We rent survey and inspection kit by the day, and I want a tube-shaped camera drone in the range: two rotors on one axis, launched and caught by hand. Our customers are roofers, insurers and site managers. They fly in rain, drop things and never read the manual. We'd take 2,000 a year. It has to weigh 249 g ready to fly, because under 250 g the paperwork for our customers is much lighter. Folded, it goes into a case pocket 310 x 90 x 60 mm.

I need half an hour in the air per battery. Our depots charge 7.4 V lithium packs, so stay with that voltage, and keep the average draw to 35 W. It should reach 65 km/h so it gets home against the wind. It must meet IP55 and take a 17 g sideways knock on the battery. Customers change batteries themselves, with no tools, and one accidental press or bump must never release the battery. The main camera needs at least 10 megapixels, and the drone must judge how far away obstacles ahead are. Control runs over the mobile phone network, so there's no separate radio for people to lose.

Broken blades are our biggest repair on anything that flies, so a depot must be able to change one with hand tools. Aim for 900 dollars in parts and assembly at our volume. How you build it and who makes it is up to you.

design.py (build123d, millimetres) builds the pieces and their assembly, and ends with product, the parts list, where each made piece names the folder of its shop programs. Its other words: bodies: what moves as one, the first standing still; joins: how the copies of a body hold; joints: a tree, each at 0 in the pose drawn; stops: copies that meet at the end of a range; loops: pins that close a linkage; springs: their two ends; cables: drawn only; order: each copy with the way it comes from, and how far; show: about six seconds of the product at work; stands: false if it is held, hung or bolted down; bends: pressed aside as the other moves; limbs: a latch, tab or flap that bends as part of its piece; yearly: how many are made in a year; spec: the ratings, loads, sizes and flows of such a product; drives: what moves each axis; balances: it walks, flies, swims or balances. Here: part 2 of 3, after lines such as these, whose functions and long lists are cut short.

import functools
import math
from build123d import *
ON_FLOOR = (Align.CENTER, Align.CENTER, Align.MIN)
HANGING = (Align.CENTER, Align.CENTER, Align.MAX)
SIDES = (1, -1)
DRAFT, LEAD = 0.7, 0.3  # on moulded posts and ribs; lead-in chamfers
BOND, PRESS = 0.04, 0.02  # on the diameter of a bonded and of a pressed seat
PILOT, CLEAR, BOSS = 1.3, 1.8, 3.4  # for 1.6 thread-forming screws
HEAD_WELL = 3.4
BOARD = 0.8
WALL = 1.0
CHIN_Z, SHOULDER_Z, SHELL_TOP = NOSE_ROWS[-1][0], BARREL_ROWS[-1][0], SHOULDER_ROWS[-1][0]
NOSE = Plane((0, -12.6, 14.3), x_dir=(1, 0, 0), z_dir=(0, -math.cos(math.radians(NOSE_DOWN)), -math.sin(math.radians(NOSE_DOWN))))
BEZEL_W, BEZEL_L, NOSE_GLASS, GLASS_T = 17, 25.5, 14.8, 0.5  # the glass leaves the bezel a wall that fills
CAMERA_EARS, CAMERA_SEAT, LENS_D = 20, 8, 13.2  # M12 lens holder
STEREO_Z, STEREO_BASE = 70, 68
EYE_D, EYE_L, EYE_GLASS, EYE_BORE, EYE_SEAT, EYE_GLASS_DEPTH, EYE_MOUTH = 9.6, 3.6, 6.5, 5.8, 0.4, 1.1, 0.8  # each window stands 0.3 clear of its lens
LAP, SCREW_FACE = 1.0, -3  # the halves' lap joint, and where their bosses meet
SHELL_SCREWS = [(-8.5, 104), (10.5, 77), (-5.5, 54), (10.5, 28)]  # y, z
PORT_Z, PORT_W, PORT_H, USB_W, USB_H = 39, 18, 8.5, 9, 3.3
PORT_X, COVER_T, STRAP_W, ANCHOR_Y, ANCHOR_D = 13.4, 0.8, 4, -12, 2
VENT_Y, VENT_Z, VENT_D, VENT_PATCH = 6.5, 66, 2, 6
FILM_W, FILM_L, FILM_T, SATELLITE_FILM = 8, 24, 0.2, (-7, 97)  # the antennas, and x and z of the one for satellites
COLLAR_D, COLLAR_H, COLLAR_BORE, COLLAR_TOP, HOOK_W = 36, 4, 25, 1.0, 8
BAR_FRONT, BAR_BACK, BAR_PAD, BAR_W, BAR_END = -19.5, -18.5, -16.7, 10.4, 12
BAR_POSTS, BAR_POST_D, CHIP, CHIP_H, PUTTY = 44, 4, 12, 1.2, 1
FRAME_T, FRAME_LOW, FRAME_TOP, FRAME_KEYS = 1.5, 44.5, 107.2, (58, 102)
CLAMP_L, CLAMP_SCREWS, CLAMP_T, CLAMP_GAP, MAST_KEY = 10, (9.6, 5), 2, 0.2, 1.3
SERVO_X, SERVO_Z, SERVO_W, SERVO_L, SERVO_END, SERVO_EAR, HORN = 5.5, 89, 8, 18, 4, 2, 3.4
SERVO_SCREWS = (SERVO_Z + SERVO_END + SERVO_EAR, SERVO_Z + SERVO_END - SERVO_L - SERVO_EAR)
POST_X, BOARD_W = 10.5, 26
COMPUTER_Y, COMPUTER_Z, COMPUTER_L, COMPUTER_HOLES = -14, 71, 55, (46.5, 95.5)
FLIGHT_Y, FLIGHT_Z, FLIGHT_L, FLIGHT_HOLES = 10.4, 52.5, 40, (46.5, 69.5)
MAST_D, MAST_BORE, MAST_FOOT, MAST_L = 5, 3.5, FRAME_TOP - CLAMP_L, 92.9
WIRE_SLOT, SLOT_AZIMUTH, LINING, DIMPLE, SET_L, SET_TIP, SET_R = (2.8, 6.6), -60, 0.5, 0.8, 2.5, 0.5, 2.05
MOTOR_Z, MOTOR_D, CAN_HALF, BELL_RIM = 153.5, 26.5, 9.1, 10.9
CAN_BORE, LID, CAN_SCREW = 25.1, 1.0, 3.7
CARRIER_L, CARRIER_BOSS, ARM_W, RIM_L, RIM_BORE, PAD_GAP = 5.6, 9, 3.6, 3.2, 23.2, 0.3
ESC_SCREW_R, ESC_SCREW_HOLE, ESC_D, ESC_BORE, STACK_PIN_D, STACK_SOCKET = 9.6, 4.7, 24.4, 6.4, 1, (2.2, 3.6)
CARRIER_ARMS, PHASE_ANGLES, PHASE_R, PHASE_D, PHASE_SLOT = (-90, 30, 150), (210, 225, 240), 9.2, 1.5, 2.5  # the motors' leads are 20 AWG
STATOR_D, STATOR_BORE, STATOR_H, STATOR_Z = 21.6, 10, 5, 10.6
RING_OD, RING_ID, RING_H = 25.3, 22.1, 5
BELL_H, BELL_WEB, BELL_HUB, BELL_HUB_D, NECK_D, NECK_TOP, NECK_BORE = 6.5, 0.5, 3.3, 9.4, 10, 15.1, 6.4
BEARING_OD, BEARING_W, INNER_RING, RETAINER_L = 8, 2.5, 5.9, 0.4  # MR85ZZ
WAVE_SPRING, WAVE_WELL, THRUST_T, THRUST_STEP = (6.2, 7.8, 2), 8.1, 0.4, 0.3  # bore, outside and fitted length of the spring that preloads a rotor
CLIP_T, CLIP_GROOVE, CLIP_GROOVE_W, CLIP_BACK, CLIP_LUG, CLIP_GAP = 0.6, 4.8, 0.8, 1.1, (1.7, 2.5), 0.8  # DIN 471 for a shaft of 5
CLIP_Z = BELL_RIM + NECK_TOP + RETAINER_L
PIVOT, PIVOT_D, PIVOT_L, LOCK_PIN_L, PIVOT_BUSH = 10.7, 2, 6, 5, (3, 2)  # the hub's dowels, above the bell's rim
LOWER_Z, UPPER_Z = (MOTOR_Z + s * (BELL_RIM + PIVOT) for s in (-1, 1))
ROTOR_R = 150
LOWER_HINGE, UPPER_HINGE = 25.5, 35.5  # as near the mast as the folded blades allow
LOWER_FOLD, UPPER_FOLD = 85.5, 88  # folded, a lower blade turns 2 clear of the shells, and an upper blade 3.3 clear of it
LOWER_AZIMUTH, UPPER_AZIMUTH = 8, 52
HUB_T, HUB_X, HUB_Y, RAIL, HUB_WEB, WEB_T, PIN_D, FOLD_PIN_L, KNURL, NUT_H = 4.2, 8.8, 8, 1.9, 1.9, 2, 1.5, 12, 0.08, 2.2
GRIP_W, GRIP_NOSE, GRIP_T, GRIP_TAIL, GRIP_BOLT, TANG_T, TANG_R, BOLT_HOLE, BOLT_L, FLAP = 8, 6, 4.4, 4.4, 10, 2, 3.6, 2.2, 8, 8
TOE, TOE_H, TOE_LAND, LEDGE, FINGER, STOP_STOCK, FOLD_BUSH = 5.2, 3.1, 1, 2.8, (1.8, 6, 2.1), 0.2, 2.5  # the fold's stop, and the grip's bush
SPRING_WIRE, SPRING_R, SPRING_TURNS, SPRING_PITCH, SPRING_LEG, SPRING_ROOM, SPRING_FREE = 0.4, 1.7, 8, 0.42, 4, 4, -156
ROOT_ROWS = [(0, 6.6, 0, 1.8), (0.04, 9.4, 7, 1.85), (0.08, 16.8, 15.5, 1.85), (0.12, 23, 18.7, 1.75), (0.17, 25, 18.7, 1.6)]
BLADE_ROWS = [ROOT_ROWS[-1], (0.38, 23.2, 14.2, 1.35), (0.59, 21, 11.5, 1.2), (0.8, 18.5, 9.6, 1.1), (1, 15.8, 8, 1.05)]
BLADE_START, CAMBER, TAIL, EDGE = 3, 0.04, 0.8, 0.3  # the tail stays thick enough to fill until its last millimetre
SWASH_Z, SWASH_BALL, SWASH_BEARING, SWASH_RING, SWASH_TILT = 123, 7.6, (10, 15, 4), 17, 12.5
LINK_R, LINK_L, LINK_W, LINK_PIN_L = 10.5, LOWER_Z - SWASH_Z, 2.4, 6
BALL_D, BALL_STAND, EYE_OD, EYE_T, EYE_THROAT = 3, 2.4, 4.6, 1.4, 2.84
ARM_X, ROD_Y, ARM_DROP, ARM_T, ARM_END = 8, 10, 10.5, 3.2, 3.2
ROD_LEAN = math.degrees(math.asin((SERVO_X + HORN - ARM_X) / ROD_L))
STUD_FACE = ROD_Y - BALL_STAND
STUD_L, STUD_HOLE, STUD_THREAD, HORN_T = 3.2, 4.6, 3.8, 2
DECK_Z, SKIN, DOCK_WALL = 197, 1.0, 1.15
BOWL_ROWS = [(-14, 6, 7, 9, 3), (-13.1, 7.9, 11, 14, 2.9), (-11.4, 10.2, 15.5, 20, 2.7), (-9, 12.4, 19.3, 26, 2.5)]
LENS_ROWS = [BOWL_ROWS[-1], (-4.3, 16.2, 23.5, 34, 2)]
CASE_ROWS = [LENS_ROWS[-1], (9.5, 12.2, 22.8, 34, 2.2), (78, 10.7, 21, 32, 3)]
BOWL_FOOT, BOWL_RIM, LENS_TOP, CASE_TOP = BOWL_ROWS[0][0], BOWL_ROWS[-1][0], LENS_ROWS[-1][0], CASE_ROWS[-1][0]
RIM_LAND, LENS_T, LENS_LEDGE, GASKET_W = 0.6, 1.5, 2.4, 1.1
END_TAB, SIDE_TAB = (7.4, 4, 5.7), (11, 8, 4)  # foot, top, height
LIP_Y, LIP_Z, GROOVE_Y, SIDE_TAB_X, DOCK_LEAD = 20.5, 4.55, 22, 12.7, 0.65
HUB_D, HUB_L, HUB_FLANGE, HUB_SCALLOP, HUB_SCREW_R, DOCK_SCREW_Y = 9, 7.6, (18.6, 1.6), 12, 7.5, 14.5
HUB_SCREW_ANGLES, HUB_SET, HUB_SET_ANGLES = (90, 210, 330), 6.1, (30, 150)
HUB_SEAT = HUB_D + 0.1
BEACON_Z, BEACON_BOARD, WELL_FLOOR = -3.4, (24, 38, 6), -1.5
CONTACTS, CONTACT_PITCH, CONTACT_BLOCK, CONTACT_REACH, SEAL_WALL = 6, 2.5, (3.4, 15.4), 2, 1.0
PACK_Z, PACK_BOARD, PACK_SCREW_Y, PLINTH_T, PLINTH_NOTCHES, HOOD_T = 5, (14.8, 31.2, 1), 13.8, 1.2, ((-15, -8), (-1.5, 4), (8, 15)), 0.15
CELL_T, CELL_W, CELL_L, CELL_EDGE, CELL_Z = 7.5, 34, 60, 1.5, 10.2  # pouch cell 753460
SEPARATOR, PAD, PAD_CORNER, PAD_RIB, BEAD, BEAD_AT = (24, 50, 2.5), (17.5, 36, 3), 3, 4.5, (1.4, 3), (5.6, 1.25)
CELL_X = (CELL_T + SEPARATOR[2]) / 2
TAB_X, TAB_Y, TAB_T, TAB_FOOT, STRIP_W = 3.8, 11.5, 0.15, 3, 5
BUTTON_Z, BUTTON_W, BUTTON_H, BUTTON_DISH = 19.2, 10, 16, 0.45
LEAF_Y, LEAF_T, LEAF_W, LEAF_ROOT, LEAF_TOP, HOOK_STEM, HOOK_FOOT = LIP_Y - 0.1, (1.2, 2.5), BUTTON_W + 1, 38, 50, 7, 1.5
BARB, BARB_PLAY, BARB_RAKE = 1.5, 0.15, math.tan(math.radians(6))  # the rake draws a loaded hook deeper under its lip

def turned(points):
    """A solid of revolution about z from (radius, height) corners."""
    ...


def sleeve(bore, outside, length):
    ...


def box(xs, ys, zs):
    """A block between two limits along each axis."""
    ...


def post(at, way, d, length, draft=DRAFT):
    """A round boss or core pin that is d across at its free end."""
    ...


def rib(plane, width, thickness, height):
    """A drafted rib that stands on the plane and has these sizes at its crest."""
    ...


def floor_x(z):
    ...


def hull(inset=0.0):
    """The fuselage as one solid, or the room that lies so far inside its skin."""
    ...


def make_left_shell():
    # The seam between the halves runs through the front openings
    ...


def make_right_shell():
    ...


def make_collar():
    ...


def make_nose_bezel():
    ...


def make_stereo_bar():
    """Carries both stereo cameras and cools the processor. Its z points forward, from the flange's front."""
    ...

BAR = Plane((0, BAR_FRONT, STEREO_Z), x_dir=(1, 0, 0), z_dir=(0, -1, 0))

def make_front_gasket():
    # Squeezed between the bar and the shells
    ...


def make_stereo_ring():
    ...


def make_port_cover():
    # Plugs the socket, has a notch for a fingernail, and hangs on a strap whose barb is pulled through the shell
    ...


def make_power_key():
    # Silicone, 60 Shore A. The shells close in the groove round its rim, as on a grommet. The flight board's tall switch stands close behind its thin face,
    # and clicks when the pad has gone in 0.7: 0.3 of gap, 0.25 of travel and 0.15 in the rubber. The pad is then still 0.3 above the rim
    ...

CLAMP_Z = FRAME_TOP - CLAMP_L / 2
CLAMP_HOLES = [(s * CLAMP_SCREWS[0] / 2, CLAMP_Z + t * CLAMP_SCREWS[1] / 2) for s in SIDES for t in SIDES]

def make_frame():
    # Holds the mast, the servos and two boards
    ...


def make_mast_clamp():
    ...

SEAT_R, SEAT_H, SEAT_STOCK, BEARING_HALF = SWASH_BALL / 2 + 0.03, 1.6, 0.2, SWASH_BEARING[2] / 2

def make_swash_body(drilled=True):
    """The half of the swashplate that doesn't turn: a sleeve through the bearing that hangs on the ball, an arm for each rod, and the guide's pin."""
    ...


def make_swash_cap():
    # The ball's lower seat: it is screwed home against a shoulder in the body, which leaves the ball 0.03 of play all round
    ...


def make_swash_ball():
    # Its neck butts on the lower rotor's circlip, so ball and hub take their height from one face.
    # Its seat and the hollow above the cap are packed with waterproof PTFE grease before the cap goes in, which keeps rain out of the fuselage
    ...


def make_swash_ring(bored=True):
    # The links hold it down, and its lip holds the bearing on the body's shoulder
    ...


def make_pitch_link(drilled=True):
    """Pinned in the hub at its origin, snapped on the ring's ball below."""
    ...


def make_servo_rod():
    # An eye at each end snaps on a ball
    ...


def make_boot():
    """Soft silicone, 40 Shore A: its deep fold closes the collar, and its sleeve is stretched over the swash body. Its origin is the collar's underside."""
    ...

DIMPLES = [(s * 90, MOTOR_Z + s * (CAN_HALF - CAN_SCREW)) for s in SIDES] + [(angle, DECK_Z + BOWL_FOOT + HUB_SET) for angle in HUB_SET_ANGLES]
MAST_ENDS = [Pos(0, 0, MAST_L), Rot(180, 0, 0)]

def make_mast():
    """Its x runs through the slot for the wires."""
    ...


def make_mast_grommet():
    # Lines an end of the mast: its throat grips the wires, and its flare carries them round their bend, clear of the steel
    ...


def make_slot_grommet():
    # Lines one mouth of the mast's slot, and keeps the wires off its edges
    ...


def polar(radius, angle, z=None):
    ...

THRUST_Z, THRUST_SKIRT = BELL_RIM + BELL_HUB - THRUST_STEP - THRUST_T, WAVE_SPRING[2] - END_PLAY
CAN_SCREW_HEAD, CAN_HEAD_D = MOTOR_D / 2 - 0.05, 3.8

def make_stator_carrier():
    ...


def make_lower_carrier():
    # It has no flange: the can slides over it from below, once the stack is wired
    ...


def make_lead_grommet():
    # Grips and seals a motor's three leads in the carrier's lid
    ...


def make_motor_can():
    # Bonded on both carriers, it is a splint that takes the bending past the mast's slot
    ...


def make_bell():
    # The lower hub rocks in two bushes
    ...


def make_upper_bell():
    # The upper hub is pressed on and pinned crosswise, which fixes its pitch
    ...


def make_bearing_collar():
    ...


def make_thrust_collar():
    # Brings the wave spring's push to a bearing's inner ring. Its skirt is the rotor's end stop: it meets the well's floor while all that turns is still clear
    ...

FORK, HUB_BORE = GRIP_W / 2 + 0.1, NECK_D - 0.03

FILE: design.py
def fold_stop(hinge, fold):
    """How far from the mast a folded grip's toe lies."""
    return hinge - TOE_H * math.sin(math.radians(fold)) + TOE * math.cos(math.radians(fold))


def hub(hinge, fold, rocks, drilled):
    """A yoke round the bell's neck, with a fork at each end."""
    stop, under, (finger_t, finger_w, finger_l) = fold_stop(hinge, fold), -HUB_WEB - WEB_T, FINGER
    with BuildPart() as part:
        with BuildSketch(Plane.XZ) as side:
            Rectangle(2 * hinge + 6, HUB_T)
            fillet(side.vertices(), 1.6)
        extrude(amount=14, both=True)
        with BuildSketch() as plan:
            Ellipse(HUB_X, HUB_Y)
            Rectangle(2 * hinge + 6, 2 * (FORK + RAIL))
            with GridLocations(2 * (HUB_X + 20), 0, 2, 1):
                Rectangle(40, 2 * FORK, mode=Mode.SUBTRACT)
            if rocks:
                SlotOverall(NECK_D + 1.8, NECK_D + 0.1, rotation=90, mode=Mode.SUBTRACT)
            else:
                Circle((HUB_BORE if drilled else HUB_BORE - 0.6) / 2, mode=Mode.SUBTRACT)
        extrude(amount=HUB_T, both=True, mode=Mode.INTERSECT)
        for s in SIDES:
            # The web stops the grip's tail and bears the spring's leg; the milled face of its finger stops the toe
            add(box((s * (hinge - GRIP_TAIL - 0.6), s * (stop - 0.3)), (-FORK - RAIL, FORK + RAIL), (under, -HUB_WEB)))
            add(box((s * (stop - finger_t), s * (stop + (0 if drilled else STOP_STOCK))), (-finger_w / 2, finger_w / 2), (under - finger_l, under)))
            if rocks:
                with BuildSketch(*[Plane.YZ.offset(x) for x in (LINK_W / 2 + 0.1, -LINK_W / 2 - 1.7)]):
                    with Locations((s * LINK_R, 0)):
                        Circle(1.8)
                    with Locations((s * (LINK_R + 6) / 2, 0)):
                        Rectangle(LINK_R - 6, 3.6)
                extrude(amount=1.6)
        if drilled:
            holes = [post((s * hinge, -FOLD_PIN_L, 0), (0, 1, 0), PIN_D, 2 * FOLD_PIN_L, 0) for s in SIDES]
            holes += [post((-4, s * LINK_R, 0), (1, 0, 0), PIN_D, 8, 0) if rocks else post((0, 0, 0), (0, s, 0), PIVOT_D, HUB_Y + 1, 0) for s in SIDES]
            add(holes + [post((-HUB_X - 1, 0, 0), (1, 0, 0), PIVOT_D, 2 * HUB_X + 2, 0)], mode=Mode.SUBTRACT)
    return part.part


def make_upper_hub(drilled=True):
    return hub(UPPER_HINGE, UPPER_FOLD, False, drilled)


def make_lower_hub(drilled=True):
    return hub(LOWER_HINGE, LOWER_FOLD, True, drilled)


def spring_pocket(reach):
    """Between the grip's two eyes; the spring's leg lies on the ledge before the toe."""
    across = (-SPRING_ROOM / 2, SPRING_ROOM / 2)
    return box((-GRIP_TAIL - 1, SPRING_LEG + 0.5), across, (-HUB_WEB, reach)) + box((-GRIP_TAIL - 1, LEDGE), across, (-TOE_H, reach))


def make_blade_grip(drilled=True):
    """Swings about y at its origin; its tail meets the hub's web when the blade flaps up, and the milled land of its toe meets the hub's finger when it folds."""
    half, stock = GRIP_T / 2, 0 if drilled else STOP_STOCK
    heel = (GRIP_TAIL * math.sin(math.radians(FLAP)) - HUB_WEB) / math.cos(math.radians(FLAP))
    with BuildPart() as part:
        with BuildSketch(Plane.XZ):
            Circle(half)
            Rectangle(GRIP_BOLT + GRIP_NOSE, GRIP_T, align=(Align.MIN, Align.CENTER))
            Polygon((-GRIP_TAIL, heel), (0, heel), (0, half), (-GRIP_TAIL, heel + 1.4), align=None)
            Polygon((LEDGE - 0.6, -half), (LEDGE - 0.3, 0.3 - TOE_H), (TOE - 0.4, 0.3 - TOE_H), (TOE + stock, -TOE_H - stock), (TOE + TOE_LAND, -TOE_H - stock), (TOE + TOE_LAND + 0.6, -half), align=None)
            with Locations((GRIP_BOLT - TANG_R - 0.3, 0)):
                Rectangle(12, TANG_T, align=(Align.MIN, Align.CENTER), mode=Mode.SUBTRACT)
        extrude(amount=GRIP_W / 2, both=True)
        with BuildSketch():
            Polygon((-GRIP_TAIL, 0), (GRIP_BOLT, 0), (GRIP_BOLT, GRIP_NOSE / 2), (TOE + TOE_LAND, GRIP_W / 2), (-GRIP_TAIL, GRIP_W / 2), align=None)
            mirror(about=Plane.XZ)
            with Locations((GRIP_BOLT, 0)):
                Circle(GRIP_NOSE / 2)
        extrude(amount=GRIP_T, both=True, mode=Mode.INTERSECT)
        add(spring_pocket(GRIP_T), mode=Mode.SUBTRACT)
        if drilled:
            Cylinder(FOLD_BUSH / 2, GRIP_W, rotation=(90, 0, 0), mode=Mode.SUBTRACT)
            with Locations((GRIP_BOLT, 0)):
                Cylinder(BOLT_HOLE / 2, GRIP_T, mode=Mode.SUBTRACT)
    return part.part


def make_fold_bush():
    # Pressed through both eyes of a grip and through the spring between them; it runs greased on the pin
    bore, out = (PIN_D + 0.05) / 2, (FOLD_BUSH + PRESS) / 2
    return turned([(bore, 0), (out, 0), (out, GRIP_W - LEAD), (out - 0.15, GRIP_W), (bore, GRIP_W)])


def blade_stations(hinge):
    """For the root and for the rest: each section's place along the blade, chord, pitch and thickness."""
    span = ROTOR_R - hinge - GRIP_BOLT - BLADE_START - 0.2
    return [[(BLADE_START + share * span, *rest) for share, *rest in rows] for rows in (ROOT_ROWS, BLADE_ROWS)]


def blade_point(station, hand, along, up):
    """A point of a section: along runs from the leading edge (0) to the trailing edge (1), up is above the camber line."""
    x, chord, pitch, _ = station
    bow = CAMBER * min(1, pitch / BLADE_ROWS[-1][2]) * chord
    ahead, high = (0.47 - along) * chord, up + bow * (4 * along * (1 - along) - 0.5)
    c, s = math.cos(math.radians(pitch)), math.sin(math.radians(pitch))
    return Vector(x, hand * (ahead * c - high * s), ahead * s + high * c)


def aerofoil(station, hand):
    """One curve from the trailing edge, round the nose and back."""
    full = station[3]
    shape = [(along, share * full) for along, share in ((0.006, 0.4), (0.025, 0.72), (0.1, 0.95), (0.3, 1))]
    shape += [(along, TAIL + share * (full - TAIL)) for along, share in ((0.55, 0.85), (0.8, 0.5), (0.91, 0.28), (0.965, 0))] + [(1, EDGE)]
    rows = [(-1, *row) for row in shape[::-1]] + [(0, 0, 0)] + [(1, *row) for row in shape]
    points = [blade_point(station, hand, along, s * thick / 2) for s, along, thick in rows]
    return Wire([Edge.make_spline(points, parameters=[s * math.sqrt(along) for s, along, _ in rows]), Edge.make_line(points[-1], points[0])])


@functools.cache
def blade(hinge, hand):
    """Along x from its bolt; hand 1 leads toward +y. Each is marked with its 10 mg weight class, and a rotor's two are of one class."""
    with BuildPart() as part:
        add([Solid.make_loft([aerofoil(station, hand) for station in stations]) for stations in blade_stations(hinge)])
        with BuildSketch():
            Circle(TANG_R)
            Rectangle(BLADE_START + 1, 2 * TANG_R, align=(Align.MIN, Align.CENTER))
            Circle(BOLT_HOLE / 2, mode=Mode.SUBTRACT)
        extrude(amount=TANG_T / 2, both=True)
    return part.part


def make_upper_blade():
    return blade(UPPER_HINGE, 1)


def make_lower_blade():
    return blade(LOWER_HINGE, -1)


SPRING_W = SPRING_TURNS * SPRING_PITCH


def make_fold_spring():
    with BuildPart() as part:
        Cylinder(SPRING_R + SPRING_WIRE / 2, SPRING_W + SPRING_WIRE, rotation=(90, 0, 0))
        Cylinder(SPRING_R - SPRING_WIRE / 2, SPRING_W + SPRING_WIRE, rotation=(90, 0, 0), mode=Mode.SUBTRACT)
        add([post((0, -s * (SPRING_W / 2 - 0.005), 0.005 - SPRING_R), (s, 0, 0), SPRING_WIRE - 0.002, SPRING_LEG, 0) for s in SIDES])
    return part.part


# ---------------------------------------------------------------- dock and battery

def pack_section(z, width, depth, radius, corner):
    sag = radius - math.sqrt(radius**2 - width**2)
    with BuildSketch(Plane.XY.offset(z)) as section:
        with BuildLine():
            for s in SIDES:
                ThreePointArc((-s * width, s * (sag - depth)), (0, -s * depth), (s * width, s * (sag - depth)))
                Line((s * width, s * (sag - depth)), (s * width, s * (depth - sag)))
        make_face()
        fillet(section.vertices(), corner)
    return section.sketch


def shrunk(row, inset, z=None):
    height, width, depth, radius, corner = row
    return (height if z is None else z, width - inset, depth - inset, radius - inset, max(corner - inset, 0.8))


@functools.cache
def tower(inset=0.0):
    """Deck and battery as one solid, or the room so far inside."""
    rows = [shrunk(row, inset) for row in CASE_ROWS[:-1]] + [shrunk(CASE_ROWS[-1], inset, CASE_TOP - inset)]
    with BuildPart() as part:
        loft([pack_section(*row) for row in rows], ruled=True)
        if not inset:
            fillet(part.edges().group_by(Axis.Z)[-1], 1)
    return part.part


def slab(low, high):
    return box((-40, 40), (-40, 40), (low, high))


def dock_tabs(play=0):
    """The trapezoids in which the deck rises into the battery's foot."""
    tabs = []
    for plane, (foot, top, height) in ((Plane.XZ, END_TAB), (Plane.YZ, SIDE_TAB)):
        with BuildPart() as tab:
            with BuildSketch(plane):
                Polygon((-foot / 2 - play, 0), (foot / 2 + play, 0), (top / 2 + play, height + play), (-top / 2 - play, height + play), align=None)
            extrude(amount=30, both=True)
        tabs.append(tab.part)
    return tabs


@functools.cache
def bowl(inset=0.0):
    if not inset:
        # The rim ends in a land instead of a feather edge
        rows = BOWL_ROWS[:-1] + [shrunk(BOWL_ROWS[-1], 0.1, BOWL_RIM - RIM_LAND)]
        return Solid.make_loft([pack_section(*row).wire() for row in rows]) + Solid.extrude(pack_section(*rows[-1]).face(), (0, 0, RIM_LAND))
    lifts = (1, 0.9, 0.6, 0)
    rows = [shrunk(row, inset * share, row[0] + inset * lift) for row, share, lift in zip(BOWL_ROWS, (0.3, 0.5, 0.9, 1.5), lifts)]
    return Solid.make_loft([pack_section(*row).wire() for row in rows])


def make_dock_bowl(drilled=True):
    top, seat = BOWL_RIM - 0.4, BOWL_FOOT + HUB_L - HUB_FLANGE[1]
    with BuildPart() as part:
        add(bowl())
        add(bowl(DOCK_WALL), mode=Mode.SUBTRACT)
        # A collar round the hub, three bosses under its flange, two posts for the deck, and the ribs between them
        inside = bowl(SKIN / 2) + slab(BOWL_RIM - 0.01, 0)
        add(post((0, 0, BOWL_FOOT + 0.5), (0, 0, 1), HUB_SEAT + 2.2, top - BOWL_FOOT - 0.5) & (bowl(0.3) + slab(BOWL_RIM - 0.01, 0)))
        add(rib(Plane.XY.offset(BOWL_FOOT), 1.15, 2 * DOCK_SCREW_Y, top - BOWL_FOOT - 0.2) & inside)
        posts = [(polar(HUB_SCREW_R, angle), seat, 4.9) for angle in HUB_SCREW_ANGLES] + [(at, BEACON_Z, 5.5) for at in DOCK_HOLES]
        add([post((*at, BOWL_FOOT), (0, 0, 1), BOSS + 0.4 * (z == seat), z - BOWL_FOOT) & inside for at, z, _ in posts])
        add([post((*at, z), (0, 0, -1), PILOT, deep, 0) for at, z, deep in posts], mode=Mode.SUBTRACT)
        add(post((0, 0, BOWL_RIM), (0, 0, -1), *((HUB_SEAT, 6, 0) if drilled else (HUB_SEAT - 0.6, 6))), mode=Mode.SUBTRACT)
    return part.part


HUB_SCREWS = [polar(HUB_SCREW_R, angle) for angle in HUB_SCREW_ANGLES]
HUB_SCALLOPS = [polar((HUB_D + HUB_SCALLOP) / 2 + 0.1, angle + 180) for angle in HUB_SCREW_ANGLES]


def make_dock_hub():
    # Set on the mast's top; its flange is screwed down inside the bowl
    bore, out, rim, under = MAST_D / 2, HUB_D / 2, HUB_FLANGE[0] / 2, HUB_L - HUB_FLANGE[1]
    with BuildPart() as part:
        add(turned([(bore, LEAD), (bore + LEAD, 0), (out - LEAD, 0), (out, LEAD), (out, under), (rim, under), (rim, HUB_L), (bore, HUB_L)]))
        add([post((*at, 0), (0, 0, 1), d, HUB_L, 0) for d, places in ((HUB_SCALLOP, HUB_SCALLOPS), (CLEAR, HUB_SCREWS)) for at in places], mode=Mode.SUBTRACT)
        add([post((0, 0, HUB_SET), polar(1, angle, 0), 2, HUB_D, 0) for angle in HUB_SET_ANGLES], mode=Mode.SUBTRACT)
    return part.part


def make_beacon_lens():
    low, high = LENS_ROWS
    with BuildPart() as part:
        loft([pack_section(*low), pack_section(*high)])
        # Its top is a ledge for the gasket
        loft([pack_section(*shrunk(low, LENS_T)), pack_section(*shrunk(high, LENS_LEDGE))], mode=Mode.SUBTRACT)
    return part.part


def make_dock_gasket():
    # Stands inside the deck's skirt, squeezed between the deck and the lens
    with BuildPart() as part:
        add(tower(DOCK_WALL) & slab(LENS_TOP, 0.6 - DOCK_WALL))
        add(tower(DOCK_WALL + GASKET_W), mode=Mode.SUBTRACT)
    return part.part


def latch_grooves(reach):
    """Across the inner face of each end tab, under the lip that the battery hooks on."""
    under = lambda y: (y, LIP_Z + (y - LIP_Y) * BARB_RAKE)
    with BuildPart() as grooves:
        with BuildSketch(Plane.YZ.offset(-END_TAB[0])):
            Polygon((LIP_Y - 1, 0), (GROOVE_Y, 0), under(GROOVE_Y), under(LIP_Y - 1), align=None)
            mirror(about=Plane.YZ)
        extrude(amount=END_TAB[0] + reach)
    return grooves.part.solids()


def seal_outline(wall):
    with BuildSketch() as outline:
        RectangleRounded(*(size + 2 * wall for size in CONTACT_BLOCK), wall)
    return outline.sketch


def lead_in(plane, edge, z, rise):
    """A chamfer along both edges that lie so far out on the plane, at height z; rise is 1 for upper corners that face in, -1 for lower ones that face out."""
    with BuildPart() as wedges:
        with BuildSketch(plane):
            Polygon((edge, z), (edge + rise * DOCK_LEAD, z), (edge, z - rise * DOCK_LEAD), align=None)
            mirror(about=Plane.YZ)
        extrude(amount=30, both=True)
    return wedges.part


def make_dock_deck():
    # The tabs' inner edges are chamfered, to find the battery's notches
    end_tabs, side_tabs = dock_tabs()
    end_tabs, side_tabs = end_tabs - lead_in(Plane.YZ, LIP_Y, END_TAB[2], 1), side_tabs - lead_in(Plane.XZ, SIDE_TAB_X, SIDE_TAB[2], 1)
    with BuildPart() as part:
        add(tower() & slab(LENS_TOP, 0))
        add(tower() & (end_tabs - box((-9, 9), (-LIP_Y, LIP_Y), (-1, 9))))
        add(tower() & (side_tabs - box((-SIDE_TAB_X, SIDE_TAB_X), (-9, 9), (-1, 9))))
        # The room below the deck, the latch grooves, the screw wells and the contacts' opening
        add([tower(DOCK_WALL) & slab(LENS_TOP, -DOCK_WALL), *latch_grooves(END_TAB[0])], mode=Mode.SUBTRACT)
        for s in SIDES:
            add(post((0, s * DOCK_SCREW_Y, -0.5), (0, 0, -1), HEAD_WELL + 2, -0.5 - BEACON_Z - BOARD, 0))
            add([post((0, s * DOCK_SCREW_Y, 0), (0, 0, -1), d, deep, 0) for d, deep in ((HEAD_WELL, -WELL_FLOOR), (CLEAR, 5))], mode=Mode.SUBTRACT)
        extrude(seal_outline(SEAL_WALL), amount=-DOCK_WALL, mode=Mode.SUBTRACT)
    return part.part


def make_contact_seal():
    # A cap over the contacts: the deck squeezes its flange, the pack's board its top
    height = PACK_Z - BEACON_Z - BOARD
    with BuildPart() as part:
        extrude(seal_outline(SEAL_WALL), amount=height + 0.7)
        chamfer(part.edges().group_by(Axis.Z)[-1], 0.5)
        extrude(seal_outline(SEAL_WALL + 1.2), amount=-DOCK_WALL - BEACON_Z - BOARD + 0.35)
        Box(*CONTACT_BLOCK, height - CONTACT_REACH, align=ON_FLOOR, mode=Mode.SUBTRACT)
        with BuildSketch():
            SlotCenterToCenter((CONTACTS - 1) * CONTACT_PITCH, 1.6, rotation=90)
        extrude(amount=height + 1, mode=Mode.SUBTRACT)
    return part.part


def button_windows():
    with BuildPart() as windows:
        with BuildSketch(Plane.XZ):
            with Locations((0, BUTTON_Z)):
                RectangleRounded(BUTTON_W + 0.4, BUTTON_H + 0.4, 2.2)
        extrude(amount=40, both=True)
    return windows.part


def make_battery_case():
    with BuildPart() as part:
        add(tower() & slab(0, CASE_TOP + 1))
        add(tower(SKIN), mode=Mode.SUBTRACT)
        add(dock_tabs(0.1) + [button_windows()], mode=Mode.SUBTRACT)
        # A rib over each cell squeezes their pad; one at each end steadies it, and sets the height of a button's leaf
        for s in SIDES:
            add(rib(Plane((s * CELL_X, 0, CASE_TOP - SKIN / 2), x_dir=(1, 0, 0), z_dir=(0, 0, -1)), 1.0, CELL_W, PAD_RIB + SKIN / 2))
            add(rib(Plane((0, s * (PAD[1] / 2 + 2.3), CASE_TOP - SKIN / 2), x_dir=(1, 0, 0), z_dir=(0, 0, -1)), 1.0, 4, CASE_TOP - SKIN / 2 - LEAF_TOP) & tower(SKIN / 2))
    return part.part


def cell_outline(grow=0):
    """Round both cells."""
    with BuildSketch() as outline:
        RectangleRounded(2 * (CELL_X + grow) + CELL_T, CELL_W + 2 * grow, CELL_EDGE + grow)
    return outline.sketch


def base_notches(inset, top):
    """For the dock's tabs; they also drain the room round the hood."""
    sides = [box((s * (SIDE_TAB_X - 0.1 - inset), s * 30), (-SIDE_TAB[0] / 2 - 0.2, SIDE_TAB[0] / 2 + 0.2), (0, top)) for s in SIDES]
    return sides + [box((-END_TAB[0] / 2 - 0.2, END_TAB[0] / 2 + 0.2), (s * (LIP_Y - 0.2 - inset), s * 30), (0, top)) for s in SIDES]


def make_battery_base():
    # The cells stand on a plinth, on which their hood seals; the board is sealed on a wall round the contacts
    opening = SEAL_WALL + 0.4
    with BuildPart() as part:
        add(tower(SKIN) & slab(0, DOCK_WALL))
        add(base_notches(0, DOCK_WALL), mode=Mode.SUBTRACT)
        chamfers = lead_in(Plane.XZ, SIDE_TAB_X - 0.1, 0, -1) + lead_in(Plane.YZ, LIP_Y - 0.2, 0, -1)
        add([chamfers & notch for notch in base_notches(DOCK_LEAD, DOCK_WALL)], mode=Mode.SUBTRACT)
        floor = Plane.XY.offset(DOCK_WALL)
        extrude(floor * cell_outline(), amount=CELL_Z - DOCK_WALL, taper=0.55)
        extrude(Plane.XY.offset(CELL_Z) * cell_outline(-PLINTH_T), amount=DOCK_WALL - CELL_Z, taper=0.55, mode=Mode.SUBTRACT)
        # The four tabs and the thermistor's leads are soldered through notches, before the hood goes on
        add([end * box((CELL_X, CELL_W), notch, (PACK_Z + BOARD, CELL_Z)) for end in ENDS for notch in PLINTH_NOTCHES], mode=Mode.SUBTRACT)
        extrude(floor * seal_outline(opening + PLINTH_T), amount=PACK_Z - DOCK_WALL, taper=0.55)
        extrude(seal_outline(opening + 0.05), amount=PACK_Z, taper=0.55, mode=Mode.SUBTRACT)
        extrude(seal_outline(opening + DOCK_LEAD), amount=DOCK_LEAD, taper=45, mode=Mode.SUBTRACT)
        for (x, y), s in zip(PACK_HOLES, SIDES):
            add(rib(Plane((x, y + s * 0.3, SKIN)), BOSS, BOSS + 0.6, PACK_Z - SKIN))
            add(post((x, y, PACK_Z), (0, 0, -1), PILOT, PACK_Z - DOCK_WALL, 0), mode=Mode.SUBTRACT)
    return part.part


def make_battery_button():
    """A leaf that is welded inside the case at its top, with the button halfway down and a hook at its foot. The button lies flush, so a fall doesn't press it,
    and both buttons must be pressed 0.65 in with 9.5 N each, well over the grip that carries the drone."""
    hook_top, hook_foot, hook_w = LIP_Z - BARB_PLAY, HOOK_FOOT, END_TAB[1] + 0.4
    (low, _, near, *_), (high, _, far, *_) = CASE_ROWS[1:]
    slope = (near - far) / (high - low)
    face = Plane((0, slope * (BUTTON_Z - low) - near, BUTTON_Z), x_dir=(1, 0, 0), z_dir=(0, -1, slope))
    with BuildPart() as part:
        with BuildSketch(Plane.YZ):
            Polygon((-LEAF_Y, hook_foot), (LEAF_T[0] - LEAF_Y, hook_foot), (LEAF_T[1] - LEAF_Y, LEAF_ROOT - 4), (LEAF_T[1] - LEAF_Y, LEAF_ROOT + 2), (LEAF_T[0] - LEAF_Y, LEAF_TOP),
                    (-near, LEAF_TOP), (-near, LEAF_ROOT), (-LEAF_Y, LEAF_ROOT), align=None)
        extrude(amount=LEAF_W / 2, both=True)
        with BuildSketch(Plane.XZ):
            Polygon((0, hook_foot), (HOOK_STEM / 2, hook_foot), (LEAF_W / 2, BUTTON_Z - BUTTON_H / 2 - 0.5), (LEAF_W / 2, LEAF_TOP), (0, LEAF_TOP), align=None)
            mirror(about=Plane.YZ)
        extrude(amount=near, mode=Mode.INTERSECT)
        add(tower(SKIN + 0.1) + (tower(SKIN) & slab(LEAF_ROOT, LEAF_TOP)), mode=Mode.INTERSECT)
        with BuildSketch(Plane.XZ.offset(LEAF_Y - 0.6), mode=Mode.PRIVATE) as pad:
            with Locations((0, BUTTON_Z)):
                RectangleRounded(BUTTON_W, BUTTON_H, 2)
        add(extrude(pad.sketch, amount=3.4, mode=Mode.PRIVATE) & tower(0.05))
        with BuildSketch(face):
            RectangleRounded(BUTTON_W - 2, BUTTON_H - 2, 3.4)
        extrude(amount=-BUTTON_DISH, taper=72, mode=Mode.SUBTRACT)
        # Hollow and hook
        with BuildSketch(Plane.XZ.offset(LEAF_Y + 0.4)):
            with Locations((0, BUTTON_Z)):
                RectangleRounded(BUTTON_W - 2.6, BUTTON_H - 2.6, 1)
        extrude(amount=-LEAF_T[1] - 0.4, mode=Mode.SUBTRACT)
        with BuildSketch(Plane.YZ):
            Polygon((-LEAF_Y, hook_foot), (-LEAF_Y, hook_top - BARB * BARB_RAKE), (-LEAF_Y - BARB, hook_top), (-LEAF_Y - BARB, hook_top - 0.5), align=None)
        extrude(amount=hook_w / 2, both=True)
    return part.part


def make_cell_separator():
    # Foam, stuck between the cells, that gives as they swell
    return plate(*SEPARATOR)


def make_cell_pad():
    # Squeezed under the case's ribs, it holds the cells on their plinth
    with BuildPart() as part:
        with BuildSketch():
            RectangleRounded(*PAD[:2], PAD_CORNER)
        extrude(amount=PAD[2])
    return part.part


# ---------------------------------------------------------------- bare boards

def bare_board(size, holes):
    with BuildPart() as part:
        with BuildSketch():
            RectangleRounded(*size)
            with Locations(*holes):
                Circle(CLEAR / 2, mode=Mode.SUBTRACT)
        extrude(amount=BOARD)
    return part.part


DOCK_HOLES, PACK_HOLES = ([(0, s * y) for s in SIDES] for y in (DOCK_SCREW_Y, PACK_SCREW_Y))
ESC_HOLES = [polar(ESC_SCREW_R, angle) for angle in CARRIER_ARMS[1:]]

FLIGHT_BOARD, COMPUTER_BOARD = (BOARD_W, FLIGHT_L, 2), (BOARD_W, COMPUTER_L, 2)
FLIGHT_SCREWS = [(s * POST_X, z - FLIGHT_Z) for z in FLIGHT_HOLES for s in SIDES]
COMPUTER_SCREWS = [(s * POST_X, z - COMPUTER_Z) for z in COMPUTER_HOLES for s in SIDES]
BAR_SCREWS = [(0, STEREO_Z - COMPUTER_Z + s * BAR_POSTS / 2) for s in SIDES]

# Where wires and plugs meet the boards, in each board's own x and y. A minus pad lies opposite its plus pad
CONTACT_PINS = [(0, (k - (CONTACTS - 1) / 2) * CONTACT_PITCH) for k in range(CONTACTS)]
BEAD_HOLES = [(BEAD_AT[0] + 0.2, BEAD_AT[1] + s * 0.55) for s in SIDES]
MAIN_D, BRANCH_D, SIGNAL_D, TRIPLE_D = 1.52, 0.8, 0.6, 0.7  # 18 AWG, 26 AWG, signal wire and a cable of three cores, in thin PTFE
# The wires' places in the mast's bore, and their pads on the lower speed controller: along the slot and across it
MAIN_LANE, BRANCH_LANE, BUS_LANE, STROBE_LANE, BRANCH_PAD, BUS_PAD = 0.77, (0.3, 0.42), (1.15, 0), (0, -1.12), (-6.4, 1.35), (-4.7, 0)
BEACON_PLUS, BEACON_SIGNAL = (6, -MAIN_LANE), (0, -10)
ESC_PLUS_R, STACK_PINS = 10.3, [(10.4, 0), (-10.4, 0), (-7.6, 0)]
PHASE_HOLES = [polar(PHASE_R, 180 - angle) for angle in PHASE_ANGLES]
FLIGHT_PLUS, BEACON_SOCKET, BUS_SOCKET = (1, 17.5), (5.2, 17), (-5.2, 17)
SERVO_SOCKETS, GNSS_SOCKET, LINK_Z = [(-s * SERVO_X, 13.4) for s in SIDES], (8.6, -12.5), 60.3
USB_SOCKET, NOSE_SOCKET = (7.6, -19), (-10, -5)
EYE_SOCKETS, LTE_SOCKETS = [(-6.5, 14.5), (-6.5, -14.2)], [(s * 10, 8.6) for s in SIDES]


def make_pack_board():
    return bare_board(PACK_BOARD, PACK_HOLES)


def make_beacon_board():
    return bare_board(BEACON_BOARD, DOCK_HOLES)


def make_flight_board():
    return bare_board(FLIGHT_BOARD, FLIGHT_SCREWS)


def make_computer_board():
    return bare_board(COMPUTER_BOARD, COMPUTER_SCREWS + BAR_SCREWS)


def make_speed_controller():
    with BuildPart() as part:
        with BuildSketch():
            Circle(ESC_D / 2)
            Circle(ESC_BORE / 2, mode=Mode.SUBTRACT)
            with Locations(*ESC_HOLES):
                Circle(CLEAR / 2, mode=Mode.SUBTRACT)
        extrude(amount=BOARD)
    return part.part


# ---------------------------------------------------------------- bought parts

def make_stator():
    with BuildPart() as part:
        with BuildSketch():
            Circle(STATOR_D / 2)
            Circle(STATOR_D / 2 - 0.6, mode=Mode.SUBTRACT)
            with PolarLocations(STATOR_D / 2, 12, start_angle=15):
                Rectangle(3, 1.2, mode=Mode.SUBTRACT)
            with PolarLocations(8.2, 12):
                Rectangle(4.6, 1.6)
            Circle(6.2)
            Circle(STATOR_BORE / 2, mode=Mode.SUBTRACT)
        extrude(amount=STATOR_H)
        with BuildSketch(Plane.YZ.offset(6.5)) as coil:
            with Locations((0, STATOR_H / 2 - 0.25)):
                RectangleRounded(3.2, STATOR_H + 1.9, 1.2)
        winding = extrude(coil.sketch, amount=3.5, mode=Mode.PRIVATE)
        with PolarLocations(0, 12):
            add(winding)
    return part.part


def make_magnet_ring():
    with BuildPart() as part:
        with BuildSketch():
            Circle(RING_OD / 2)
            Circle(RING_ID / 2, mode=Mode.SUBTRACT)
            with PolarLocations(RING_ID / 2, 14):
                Rectangle(2, 0.9, mode=Mode.SUBTRACT)
        extrude(amount=RING_H)
    return part.part


def bearing_rings(bore, outside, width):
    """The inner ring, and the outer ring with its shields."""
    land = bore + 0.3 * (outside - bore)
    return sleeve(bore, land, width), turned([(land / 2 + 0.05, 0.15), (outside / 2 - 0.5, 0.15), (outside / 2 - 0.5, 0), (outside / 2, 0), (outside / 2, width), (outside / 2 - 0.5, width), (outside / 2 - 0.5, width - 0.15), (land / 2 + 0.05, width - 0.15)])


def make_servo_case():
    """Its origin is the output's axis under the ears; y runs along the case."""
    middle = SERVO_L / 2 - SERVO_END
    with BuildPart() as part:
        with BuildSketch(Plane.XY.offset(-10.5)):
            with Locations((0, middle)):
                RectangleRounded(SERVO_W, SERVO_L, 0.6)
        extrude(amount=14.4)
        with BuildSketch():
            with Locations((0, middle)):
                RectangleRounded(SERVO_W - 2, SERVO_L + 2 * SERVO_EAR + 3.4, 1)
                with GridLocations(0, SERVO_L + 2 * SERVO_EAR, 1, 2):
                    Circle(CLEAR / 2, mode=Mode.SUBTRACT)
        extrude(amount=1)
        Cylinder(2.3, HORN_FACE - HORN_T - 0.1, align=ON_FLOOR)
        Cylinder(1.55, HORN_FACE, align=ON_FLOOR, mode=Mode.SUBTRACT)
    return part.part


HORN_FACE = STUD_FACE - FRAME_T


def make_servo_horn():
    with BuildPart() as part:
        with BuildSketch(Plane.XY.offset(HORN_FACE)):
            Circle(2.3)
            with Locations((HORN / 2, 0)):
                SlotCenterToCenter(HORN, 3.2)
            with Locations((HORN, 0)):
                Circle(0.8, mode=Mode.SUBTRACT)
        extrude(amount=-HORN_T)
        Cylinder(1.5, HORN_FACE + 0.5, align=ON_FLOOR)
    return part.part


def ball_stud(length):
    with BuildPart() as part:
        add(turned([(0, -length), (0.8, -length), (0.8, 0), (1.5, 0), (1.5, 0.5), (0.8, 0.7), (0.8, BALL_STAND), (0, BALL_STAND)]))
        with Locations((0, 0, BALL_STAND)):
            Sphere(BALL_D / 2)
        with BuildSketch(Plane.XY.offset(BALL_STAND + 0.5)):
            RegularPolygon(0.65, 6, major_radius=False)
        extrude(amount=1.5, mode=Mode.SUBTRACT)
    return part.part


def make_main_camera():
    """Its origin is the seat of its ears."""
    with BuildPart() as part:
        add(turned([(0, 0), (6, 0), (6, 2), (LENS_D / 2, 2), (LENS_D / 2, 6.9), (5.5, 6.9), (3, 6.2), (0, 6.7)]))
        with BuildSketch():
            SlotOverall(CAMERA_EARS + 4, 4.4, rotation=90)
            with GridLocations(0, CAMERA_EARS, 1, 2):
                Circle(CLEAR / 2, mode=Mode.SUBTRACT)
        extrude(amount=-1.5)
        Box(15, 15, 6, align=HANGING)
        with Locations((0, 0, -6)):
            Box(16, 16, 1, align=HANGING)
    return part.part


def make_stereo_camera():
    with BuildPart() as part:
        Box(8.5, 8.5, 3.5, align=HANGING)
        Cylinder(EYE_BORE / 2 - 0.05, 2.8, align=ON_FLOOR)
    return part.part


def make_usb_socket():
    # Mouth of a USB-C receptacle, 8.4 x 2.6
    with BuildPart() as part:
        with BuildSketch():
            SlotOverall(USB_W, USB_H)
        extrude(amount=-7)
        with Locations((0, 0, -1)):
            Box(12, 5.5, 6.5, align=HANGING)
        with BuildSketch():
            SlotOverall(8.4, 2.6)
            Rectangle(6.7, 0.7, mode=Mode.SUBTRACT)
        extrude(amount=-6.2, mode=Mode.SUBTRACT)
    return part.part


def make_battery_contacts():
    height = PACK_Z - BEACON_Z - BOARD
    with BuildPart() as part:
        Box(*CONTACT_BLOCK, height - CONTACT_REACH, align=ON_FLOOR)
        with Locations(*CONTACT_PINS):
            Cylinder(0.55, height, align=ON_FLOOR)
    return part.part


def make_cell():
    """Its sealed end is folded flat. Both tabs reach down to the pack's board, which joins the cells in series. The feet are bent outward, with both plus tabs at the rear."""
    leg, drop = TAB_X - CELL_X, PACK_Z + BOARD - CELL_Z
    with BuildPart() as part:
        with BuildSketch():
            RectangleRounded(CELL_T, CELL_W, CELL_EDGE)
        extrude(amount=CELL_L)
        with BuildSketch(*[Plane.XZ.offset(s * TAB_Y) for s in SIDES]):
            Polygon((leg, 0), (leg, drop), (leg + TAB_FOOT, drop), (leg + TAB_FOOT, drop + TAB_T), (leg + TAB_T, drop + TAB_T), (leg + TAB_T, 0), align=None)
        extrude(amount=STRIP_W / 2, both=True)
    return part.part


HOOD_FOOT, HOOD_TOP = DOCK_WALL + 0.2, CELL_Z + CELL_L + HOOD_T


def make_cell_hood():
    # Shrunk over cells and plinth: rain that passes the buttons stays outside it
    with BuildPart() as part:
        extrude(cell_outline(HOOD_T), amount=HOOD_TOP - HOOD_FOOT)
        extrude(cell_outline(), amount=HOOD_TOP - HOOD_FOOT - HOOD_T, mode=Mode.SUBTRACT)
    return part.part


def make_satellite_antenna():
    # A film that follows the inside of the left shell's back, under its shoulder
    x, z = SATELLITE_FILM
    with BuildPart() as part:
        add(box((x - FILM_W / 2, x + FILM_W / 2), (10, 30), (z - FILM_L / 2, z + FILM_L / 2)))
        add(hull(WALL), mode=Mode.INTERSECT)
        add(Pos(0, -FILM_T, 0) * hull(WALL), mode=Mode.SUBTRACT)
    return part.part


STACK_GAP = 2 * (CAN_HALF - CARRIER_L - BOARD)


def make_stack_socket():
    (d, height), bore = STACK_SOCKET, STACK_PIN_D / 2
    return turned([(0, 0), (d / 2, 0), (d / 2, height), (bore + LEAD, height), (bore, height - LEAD), (bore, 0.3), (0, 0.3)])


def make_stack_pin():
    collar, tip, pin = STACK_SOCKET[0] / 2, STACK_GAP - 0.8, STACK_PIN_D / 2
    return turned([(0, 0), (collar, 0), (collar, 1.2), (pin, 1.2), (pin, tip - LEAD), (pin - LEAD, tip), (0, tip)])


def make_wave_spring():
    bore, outside, length = WAVE_SPRING
    return sleeve(bore, outside, length + 0.2)


def make_circlip():
    floor, (lug_w, lug_h) = CLIP_GROOVE / 2, CLIP_LUG
    across = (CLIP_GAP + lug_w) / 2
    with BuildPart() as part:
        with BuildSketch():
            with Locations((0, 0.2 * CLIP_BACK)):
                Circle(floor + 0.8 * CLIP_BACK)
            with Locations(*[(s * across, -0.6 * floor) for s in SIDES]):
                Rectangle(lug_w, floor + lug_h, align=(Align.CENTER, Align.MAX))
            Circle(floor + lug_h, mode=Mode.INTERSECT)
            Circle(floor, mode=Mode.SUBTRACT)
            Rectangle(CLIP_GAP, floor + lug_h, align=(Align.CENTER, Align.MAX), mode=Mode.SUBTRACT)
            with Locations(*[(s * across, -3.7) for s in SIDES]):
                Circle(0.5, mode=Mode.SUBTRACT)
        extrude(amount=CLIP_T)
    return part.part


def plate(width, length, thickness):
    with BuildPart() as part:
        Box(width, length, thickness, align=ON_FLOOR)
    return part.part


def disc(d, thickness):
    with BuildPart() as part:
        Cylinder(d / 2, thickness, align=ON_FLOOR)
    return part.part


def pan_screw(d, length, head, height, point):
    """Cross-recessed; point is the length of its lead."""
    tip = 0.15 if point > 0.5 else d / 2 - point
    with BuildPart() as part:
        add(turned([(0, -length), (tip, -length), (d / 2, point - length), (d / 2, 0), (head / 2, 0), (head / 2, height / 2), (head / 3, height), (0, height)]))
        with BuildSketch(Plane.XY.offset(height)):
            Rectangle(d, d / 4)
            Rectangle(d / 4, d)
        extrude(amount=-0.6 * height, mode=Mode.SUBTRACT)
    return part.part


def socket_screw(outline, key, top, deep):
    with BuildPart() as part:
        add(turned(outline))
        with BuildSketch(Plane.XY.offset(top)):
            RegularPolygon(key / 2, 6, major_radius=False)
        extrude(amount=-deep, mode=Mode.SUBTRACT)
    return part.part


def make_nut():
    with BuildPart() as part:
        with BuildSketch():
            RegularPolygon(2, 6, major_radius=False)
            Circle(1, mode=Mode.SUBTRACT)
        extrude(amount=1.6)
        add(turned([(1, 1.6), (1.9, 1.6), (1.6, NUT_H), (1, NUT_H)]))
    return part.part


def knurled_pin(d, length, knurl):
    crest = (d + KNURL) / 2
    return turned([(0, 0), (0.4 * d, 0), (d / 2, d / 10), (d / 2, length - knurl), (crest, length - knurl + 0.2), (crest, length - d / 10), (0.4 * d, length), (0, length)])


# ---------------------------------------------------------------- where things are

def facing(at, way, x=None):
    """A place whose z points along way."""
    return Location(Plane(at, x_dir=x, z_dir=way))


def on_flank(side, y, z):
    """A place on the inside of a blade channel's floor."""
    return facing((side * (floor_x(z) - WALL), y, z), (-side, 0, floor_x(z + 1) - floor_x(z)), (0, 1, 0))


DOCK = Pos(0, 0, DECK_Z)
SWASH = Pos(0, 0, SWASH_Z)
MOTORS = [Pos(0, 0, MOTOR_Z) * Rot(0, 0, 180), Pos(0, 0, MOTOR_Z) * Rot(0, 180, 0)]  # upper, lower
BELLS = [Pos(0, 0, MOTOR_Z) * Rot(0, 0, UPPER_AZIMUTH) * Pos(0, 0, BELL_RIM), Pos(0, 0, MOTOR_Z) * Rot(0, 0, LOWER_AZIMUTH) * Rot(180, 0, 0) * Pos(0, 0, BELL_RIM)]
UPPER, LOWER = Pos(0, 0, UPPER_Z) * Rot(0, 0, UPPER_AZIMUTH), Pos(0, 0, LOWER_Z) * Rot(0, 0, LOWER_AZIMUTH)
ENDS = [Rot(0, 0, 0), Rot(0, 0, 180)]
FOLDS = [rotor * end * Pos(hinge, 0, 0) for rotor, hinge in ((UPPER, UPPER_HINGE), (LOWER, LOWER_HINGE)) for end in ENDS]
LINKS = [LOWER * end * Pos(0, LINK_R, 0) for end in ENDS]
BEARINGS = [bell * Pos(0, 0, z) for bell in BELLS for z in (BELL_HUB, NECK_TOP - BEARING_W)]
SERVOS = [facing((s * SERVO_X, FRAME_T, SERVO_Z), (0, 1, 0), (1, 0, 0)) for s in SIDES]
HORN_BALLS = [(s * (SERVO_X + HORN), ROD_Y, SERVO_Z) for s in SIDES]
ARM_BALLS = [(s * ARM_X, ROD_Y, SWASH_Z - ARM_DROP) for s in SIDES]
SLOT = Pos(0, 0, MOTOR_Z) * Rot(0, 0, SLOT_AZIMUTH)
SET_SCREWS = [facing(polar(SET_R + SET_L, angle, z), polar(1, angle, 0)) for angle, z in DIMPLES]
ESCS = [motor * Pos(0, 0, CAN_HALF - CARRIER_L) * Rot(0, 180, 0) for motor in MOTORS]
COMPUTER = facing((0, COMPUTER_Y, COMPUTER_Z), (0, -1, 0), (1, 0, 0))
FLIGHT = facing((0, FLIGHT_Y, FLIGHT_Z), (0, 1, 0), (-1, 0, 0))
BEACON = DOCK * Pos(0, 0, BEACON_Z)
PACK = DOCK * Pos(0, 0, PACK_Z)
PORT = facing((PORT_X, 0, PORT_Z), (1, 0, 0), (0, 1, 0))
EYES = [Location(BAR) * Pos(0, s * STEREO_BASE / 2, 0) for s in SIDES]
ANTENNAS = [on_flank(1, -7, 76), on_flank(-1, -3.5, 29) * Rot(0, 0, 90)]  # the upper one only receives; the one that sends lies low and crosswise, far from the satellite antenna
CELLS = [DOCK * end * Pos(CELL_X, 0, CELL_Z) for end in ENDS]

if __name__ == "__main__":
    motor_inner, motor_outer = bearing_rings(MAST_D, BEARING_OD, BEARING_W)
    swash_inner, swash_outer = bearing_rings(*SWASH_BEARING)
    short_screw, long_screw = (pan_screw(1.6, length, 3, 1.33, 1.28) for length in (4, 6))
    board_screw, blade_screw = pan_screw(1.6, 4, 3.2, 1.3, 0.19), pan_screw(2, BOLT_L, 4, 0.8, 0.24)
    set_screw = socket_screw([(0, -SET_L), (SET_TIP / 2, -SET_L), (1, 1 - SET_TIP / 2 - SET_L), (1, 0), (0, 0)], 0.9, 0, 0.8)
    can_screw = socket_screw([(0, -4), (0.8, -4), (1, -3.8), (1, 1 - CAN_HEAD_D / 2), (CAN_HEAD_D / 2, 0), (0, 0)], 1.3, 0, 0.9)
    stator, magnets, controller, wave_spring, circlip = make_stator(), make_magnet_ring(), make_speed_controller(), make_wave_spring(), make_circlip()
    slot_grommet, stack_pin, stack_socket, controller_pad = make_slot_grommet(), make_stack_pin(), make_stack_socket(), plate(ARM_W, 7, PAD_GAP + 0.1)
    pivot_bush, fold_bush, thrust_collar, mast_grommet = sleeve(PIVOT_D + 0.03, *PIVOT_BUSH), make_fold_bush(), make_thrust_collar(), make_mast_grommet()
    grip, spring, nut, link, rod = make_blade_grip(), make_fold_spring(), make_nut(), make_pitch_link(), make_servo_rod()
    horn_ball, link_ball, grommet, eye_glass = ball_stud(HORN_T), ball_stud(STUD_L), make_lead_grommet(), disc(EYE_GLASS, GLASS_T)
    servo, horn, button, cell = make_servo_case(), make_servo_horn(), make_battery_button(), make_cell()
    ring, stereo_camera, collar, antenna = make_stereo_ring(), make_stereo_camera(), make_bearing_collar(), plate(FILM_W, FILM_L, FILM_T)
    pivot_pin, lock_pin = knurled_pin(PIVOT_D, PIVOT_L, 3), knurled_pin(PIVOT_D, LOCK_PIN_L, 2.5)
    fold_pin, link_pin = knurled_pin(PIN_D, FOLD_PIN_L, RAIL), knurled_pin(PIN_D, LINK_PIN_L, 1.6)
    along_x, along_y = Rot(0, 90, 0), Rot(-90, 0, 0)
    assembly = Compound(children=[
        Pos(0, 0, MAST_FOOT) * Rot(0, 0, SLOT_AZIMUTH) * make_mast(),  # Mast-1
        *[SLOT * end * slot_grommet for end in ENDS],  # Slot grommet
        *[Pos(0, 0, MAST_FOOT) * end * mast_grommet for end in MAST_ENDS],  # Mast grommet
        Pos(0, 0, MOTOR_Z) * make_motor_can(),  # Motor can-1
        MOTORS[0] * Pos(0, 0, CAN_HALF) * make_stator_carrier(),  # Stator carrier-1
        MOTORS[1] * Pos(0, 0, CAN_HALF) * make_lower_carrier(),  # Lower carrier-1
        *[motor * Pos(0, 0, THRUST_Z) * Rot(180, 0, 0) * wave_spring for motor in MOTORS],  # Wave spring
        *[motor * Pos(0, 0, THRUST_Z) * thrust_collar for motor in MOTORS],  # Thrust collar
        *[motor * Pos(0, 0, CAN_HALF) * grommet for motor in MOTORS],  # Lead grommet
        *[motor * Pos(0, 0, STATOR_Z) * stator for motor in MOTORS],  # Stator
        *[place * controller for place in ESCS],  # Speed controller
        *[place * Pos(0, -8.2, -PAD_GAP) * controller_pad for place in ESCS],  # Controller pad
        *[ESCS[0] * Pos(x, y, BOARD) * stack_pin for x, y in STACK_PINS],  # Stack pin
        *[ESCS[1] * Pos(x, y, BOARD) * stack_socket for x, y in STACK_PINS],  # Stack socket
        *[place * Pos(x, y, BOARD) * board_screw for place in ESCS for x, y in ESC_HOLES],  # Controller screw
        *[place * set_screw for place in SET_SCREWS],  # Set screw
        *[motor * facing((0, -CAN_SCREW_HEAD, CAN_HALF - CAN_SCREW), (0, -1, 0)) * can_screw for motor in MOTORS],  # Can screw
        BELLS[0] * make_upper_bell(),  # Upper bell-1
        BELLS[1] * make_bell(),  # Bell-1
        *[LOWER * end * Pos(NECK_D / 2 - PIVOT_BUSH[1], 0, 0) * along_x * pivot_bush for end in ENDS],  # Pivot bush
        *[place * magnets for place in BELLS],  # Magnet ring
        *[place * motor_inner for place in BEARINGS],  # Rotor bearing inner
        *[place * motor_outer for place in BEARINGS],  # Rotor bearing outer
        *[place * Pos(0, 0, NECK_TOP) * collar for place in BELLS],  # Bearing collar
        *[motor * Pos(0, 0, CLIP_Z) * circlip for motor in MOTORS],  # Circlip
        UPPER * make_upper_hub(),  # Upper hub-1
        LOWER * make_lower_hub(),  # Lower hub-1
        *[rotor * end * Pos(HUB_X - PIVOT_L, 0, 0) * along_x * pivot_pin for rotor in (UPPER, LOWER) for end in ENDS],  # Pivot pin
        *[UPPER * end * Pos(0, HUB_Y - LOCK_PIN_L, 0) * along_y * lock_pin for end in ENDS],  # Lock pin
        *[fold * grip for fold in FOLDS],  # Blade grip
        *[fold * Pos(0, -GRIP_W / 2, 0) * along_y * fold_bush for fold in FOLDS],  # Fold bush
        *[fold * Pos(0, -FOLD_PIN_L / 2, 0) * along_y * fold_pin for fold in FOLDS],  # Fold pin
        *[fold * spring for fold in FOLDS],  # Fold spring
        *[fold * Pos(GRIP_BOLT, 0, 0) * make_upper_blade() for fold in FOLDS[:2]],  # Upper blade
        *[fold * Pos(GRIP_BOLT, 0, 0) * make_lower_blade() for fold in FOLDS[2:]],  # Lower blade
        *[fold * Pos(GRIP_BOLT, 0, GRIP_T / 2) * blade_screw for fold in FOLDS],  # Blade screw
        *[fold * Pos(GRIP_BOLT, 0, -GRIP_T / 2) * Rot(180, 0, 0) * nut for fold in FOLDS],  # Blade nut
        *[place * link for place in LINKS],  # Pitch link
        *[place * Pos(-LINK_PIN_L / 2, 0, 0) * along_x * link_pin for place in LINKS],  # Link pin
        SWASH * make_swash_ball(),  # Swash ball-1
        SWASH * make_swash_body(),  # Swash body-1
        SWASH * make_swash_cap(),  # Swash cap-1
        SWASH * Pos(0, 0, -BEARING_HALF) * swash_inner,  # Swash bearing inner-1
        SWASH * Pos(0, 0, -BEARING_HALF) * swash_outer,  # Swash bearing outer-1
        SWASH * Rot(0, 0, LOWER_AZIMUTH) * make_swash_ring(),  # Swash ring-1
        Pos(0, 0, SHELL_TOP + COLLAR_H - COLLAR_TOP) * make_boot(),  # Boot-1
        Pos(0, 0, SHELL_TOP) * make_collar(),  # Collar-1
        *[facing(at, (0, at[1], 0)) * Pos(0, 0, -BALL_STAND) * horn_ball for at in HORN_BALLS],  # Horn ball
        *[facing(at, (0, at[1], 0)) * Pos(0, 0, -BALL_STAND) * link_ball for at in ARM_BALLS],  # Link ball
        *[Pos(at) * Rot(0, -s * ROD_LEAN, 0) * rod for at, s in zip(HORN_BALLS, SIDES)],  # Servo rod
        *[place * servo for place in SERVOS],  # Servo case
        *[place * end * horn for place, end in zip(SERVOS, ENDS)],  # Servo horn
        *[Pos(s * SERVO_X, FRAME_T + 1, z) * along_y * long_screw for s in SIDES for z in SERVO_SCREWS],  # Servo screw
        Location() * make_frame(),  # Frame-1
        Pos(0, 0, CLAMP_Z) * make_mast_clamp(),  # Mast clamp-1
        *[facing((x, -CLAMP_GAP - CLAMP_T, z), (0, -1, 0)) * long_screw for x, z in CLAMP_HOLES],  # Clamp screw
        FLIGHT * make_flight_board(),  # Flight board-1
        COMPUTER * make_computer_board(),  # Computer board-1
        *[board * Pos(x, y, BOARD) * short_screw for board, holes in ((FLIGHT, FLIGHT_SCREWS), (COMPUTER, COMPUTER_SCREWS), (PACK, PACK_HOLES)) for x, y in holes],  # Board screw
        COMPUTER * Pos(0, STEREO_Z - COMPUTER_Z, BOARD) * plate(CHIP, CHIP, CHIP_H),  # Processor-1
        COMPUTER * Pos(0, STEREO_Z - COMPUTER_Z, BOARD + CHIP_H) * plate(BAR_W, CHIP, PUTTY),  # Thermal pad-1
        Location(BAR) * make_stereo_bar(),  # Stereo bar-1
        *[COMPUTER * facing((x, y, 0), (0, 0, -1)) * board_screw for x, y in BAR_SCREWS],  # Bar screw
        Location(BAR) * make_front_gasket(),  # Front gasket-1
        *[eye * Pos(0, 0, BAR_FRONT - BAR_BACK) * stereo_camera for eye in EYES],  # Stereo camera
        *[eye * Pos(0, 0, -EYE_SEAT) * ring for eye in EYES],  # Stereo ring
        *[eye * Pos(0, 0, EYE_L - EYE_SEAT - EYE_GLASS_DEPTH) * eye_glass for eye in EYES],  # Stereo window
        Location(NOSE) * make_nose_bezel(),  # Nose bezel-1
        Location(NOSE) * Pos(0, 0, -GLASS_T - 0.1) * disc(NOSE_GLASS, GLASS_T),  # Nose window-1
        Location(NOSE) * Pos(0, 0, -CAMERA_SEAT) * make_main_camera(),  # Main camera-1
        *[Location(NOSE) * facing((0, s * CAMERA_EARS / 2, -CAMERA_SEAT - 1.5), (0, 0, -1)) * long_screw for s in SIDES],  # Camera screw
        Location() * make_left_shell(),  # Left shell-1
        Location() * make_right_shell(),  # Right shell-1
        *[Pos(SCREW_FACE + 1.4, y, z) * along_x * long_screw for y, z in SHELL_SCREWS],  # Shell screw
        *[place * antenna for place in ANTENNAS],  # LTE antenna
        Location() * make_satellite_antenna(),  # Satellite antenna-1
        Location() * make_power_key(),  # Power key-1
        on_flank(1, VENT_Y, VENT_Z) * disc(VENT_PATCH, 0.3),  # Vent membrane-1
        PORT * make_usb_socket(),  # USB socket-1
        PORT * make_port_cover(),  # Port cover-1
        DOCK * Pos(0, 0, BOWL_FOOT) * make_dock_hub(),  # Dock hub-1
        *[DOCK * Pos(x, y, BOWL_FOOT + HUB_L) * long_screw for x, y in HUB_SCREWS],  # Hub screw
        DOCK * make_dock_bowl(),  # Dock bowl-1
        DOCK * make_beacon_lens(),  # Beacon lens-1
        BEACON * make_beacon_board(),  # Beacon board-1
        BEACON * Pos(0, 0, BOARD) * make_battery_contacts(),  # Battery contacts-1
        BEACON * Pos(0, 0, BOARD) * make_contact_seal(),  # Contact seal-1
        DOCK * make_dock_gasket(),  # Dock gasket-1
        DOCK * make_dock_deck(),  # Dock deck-1
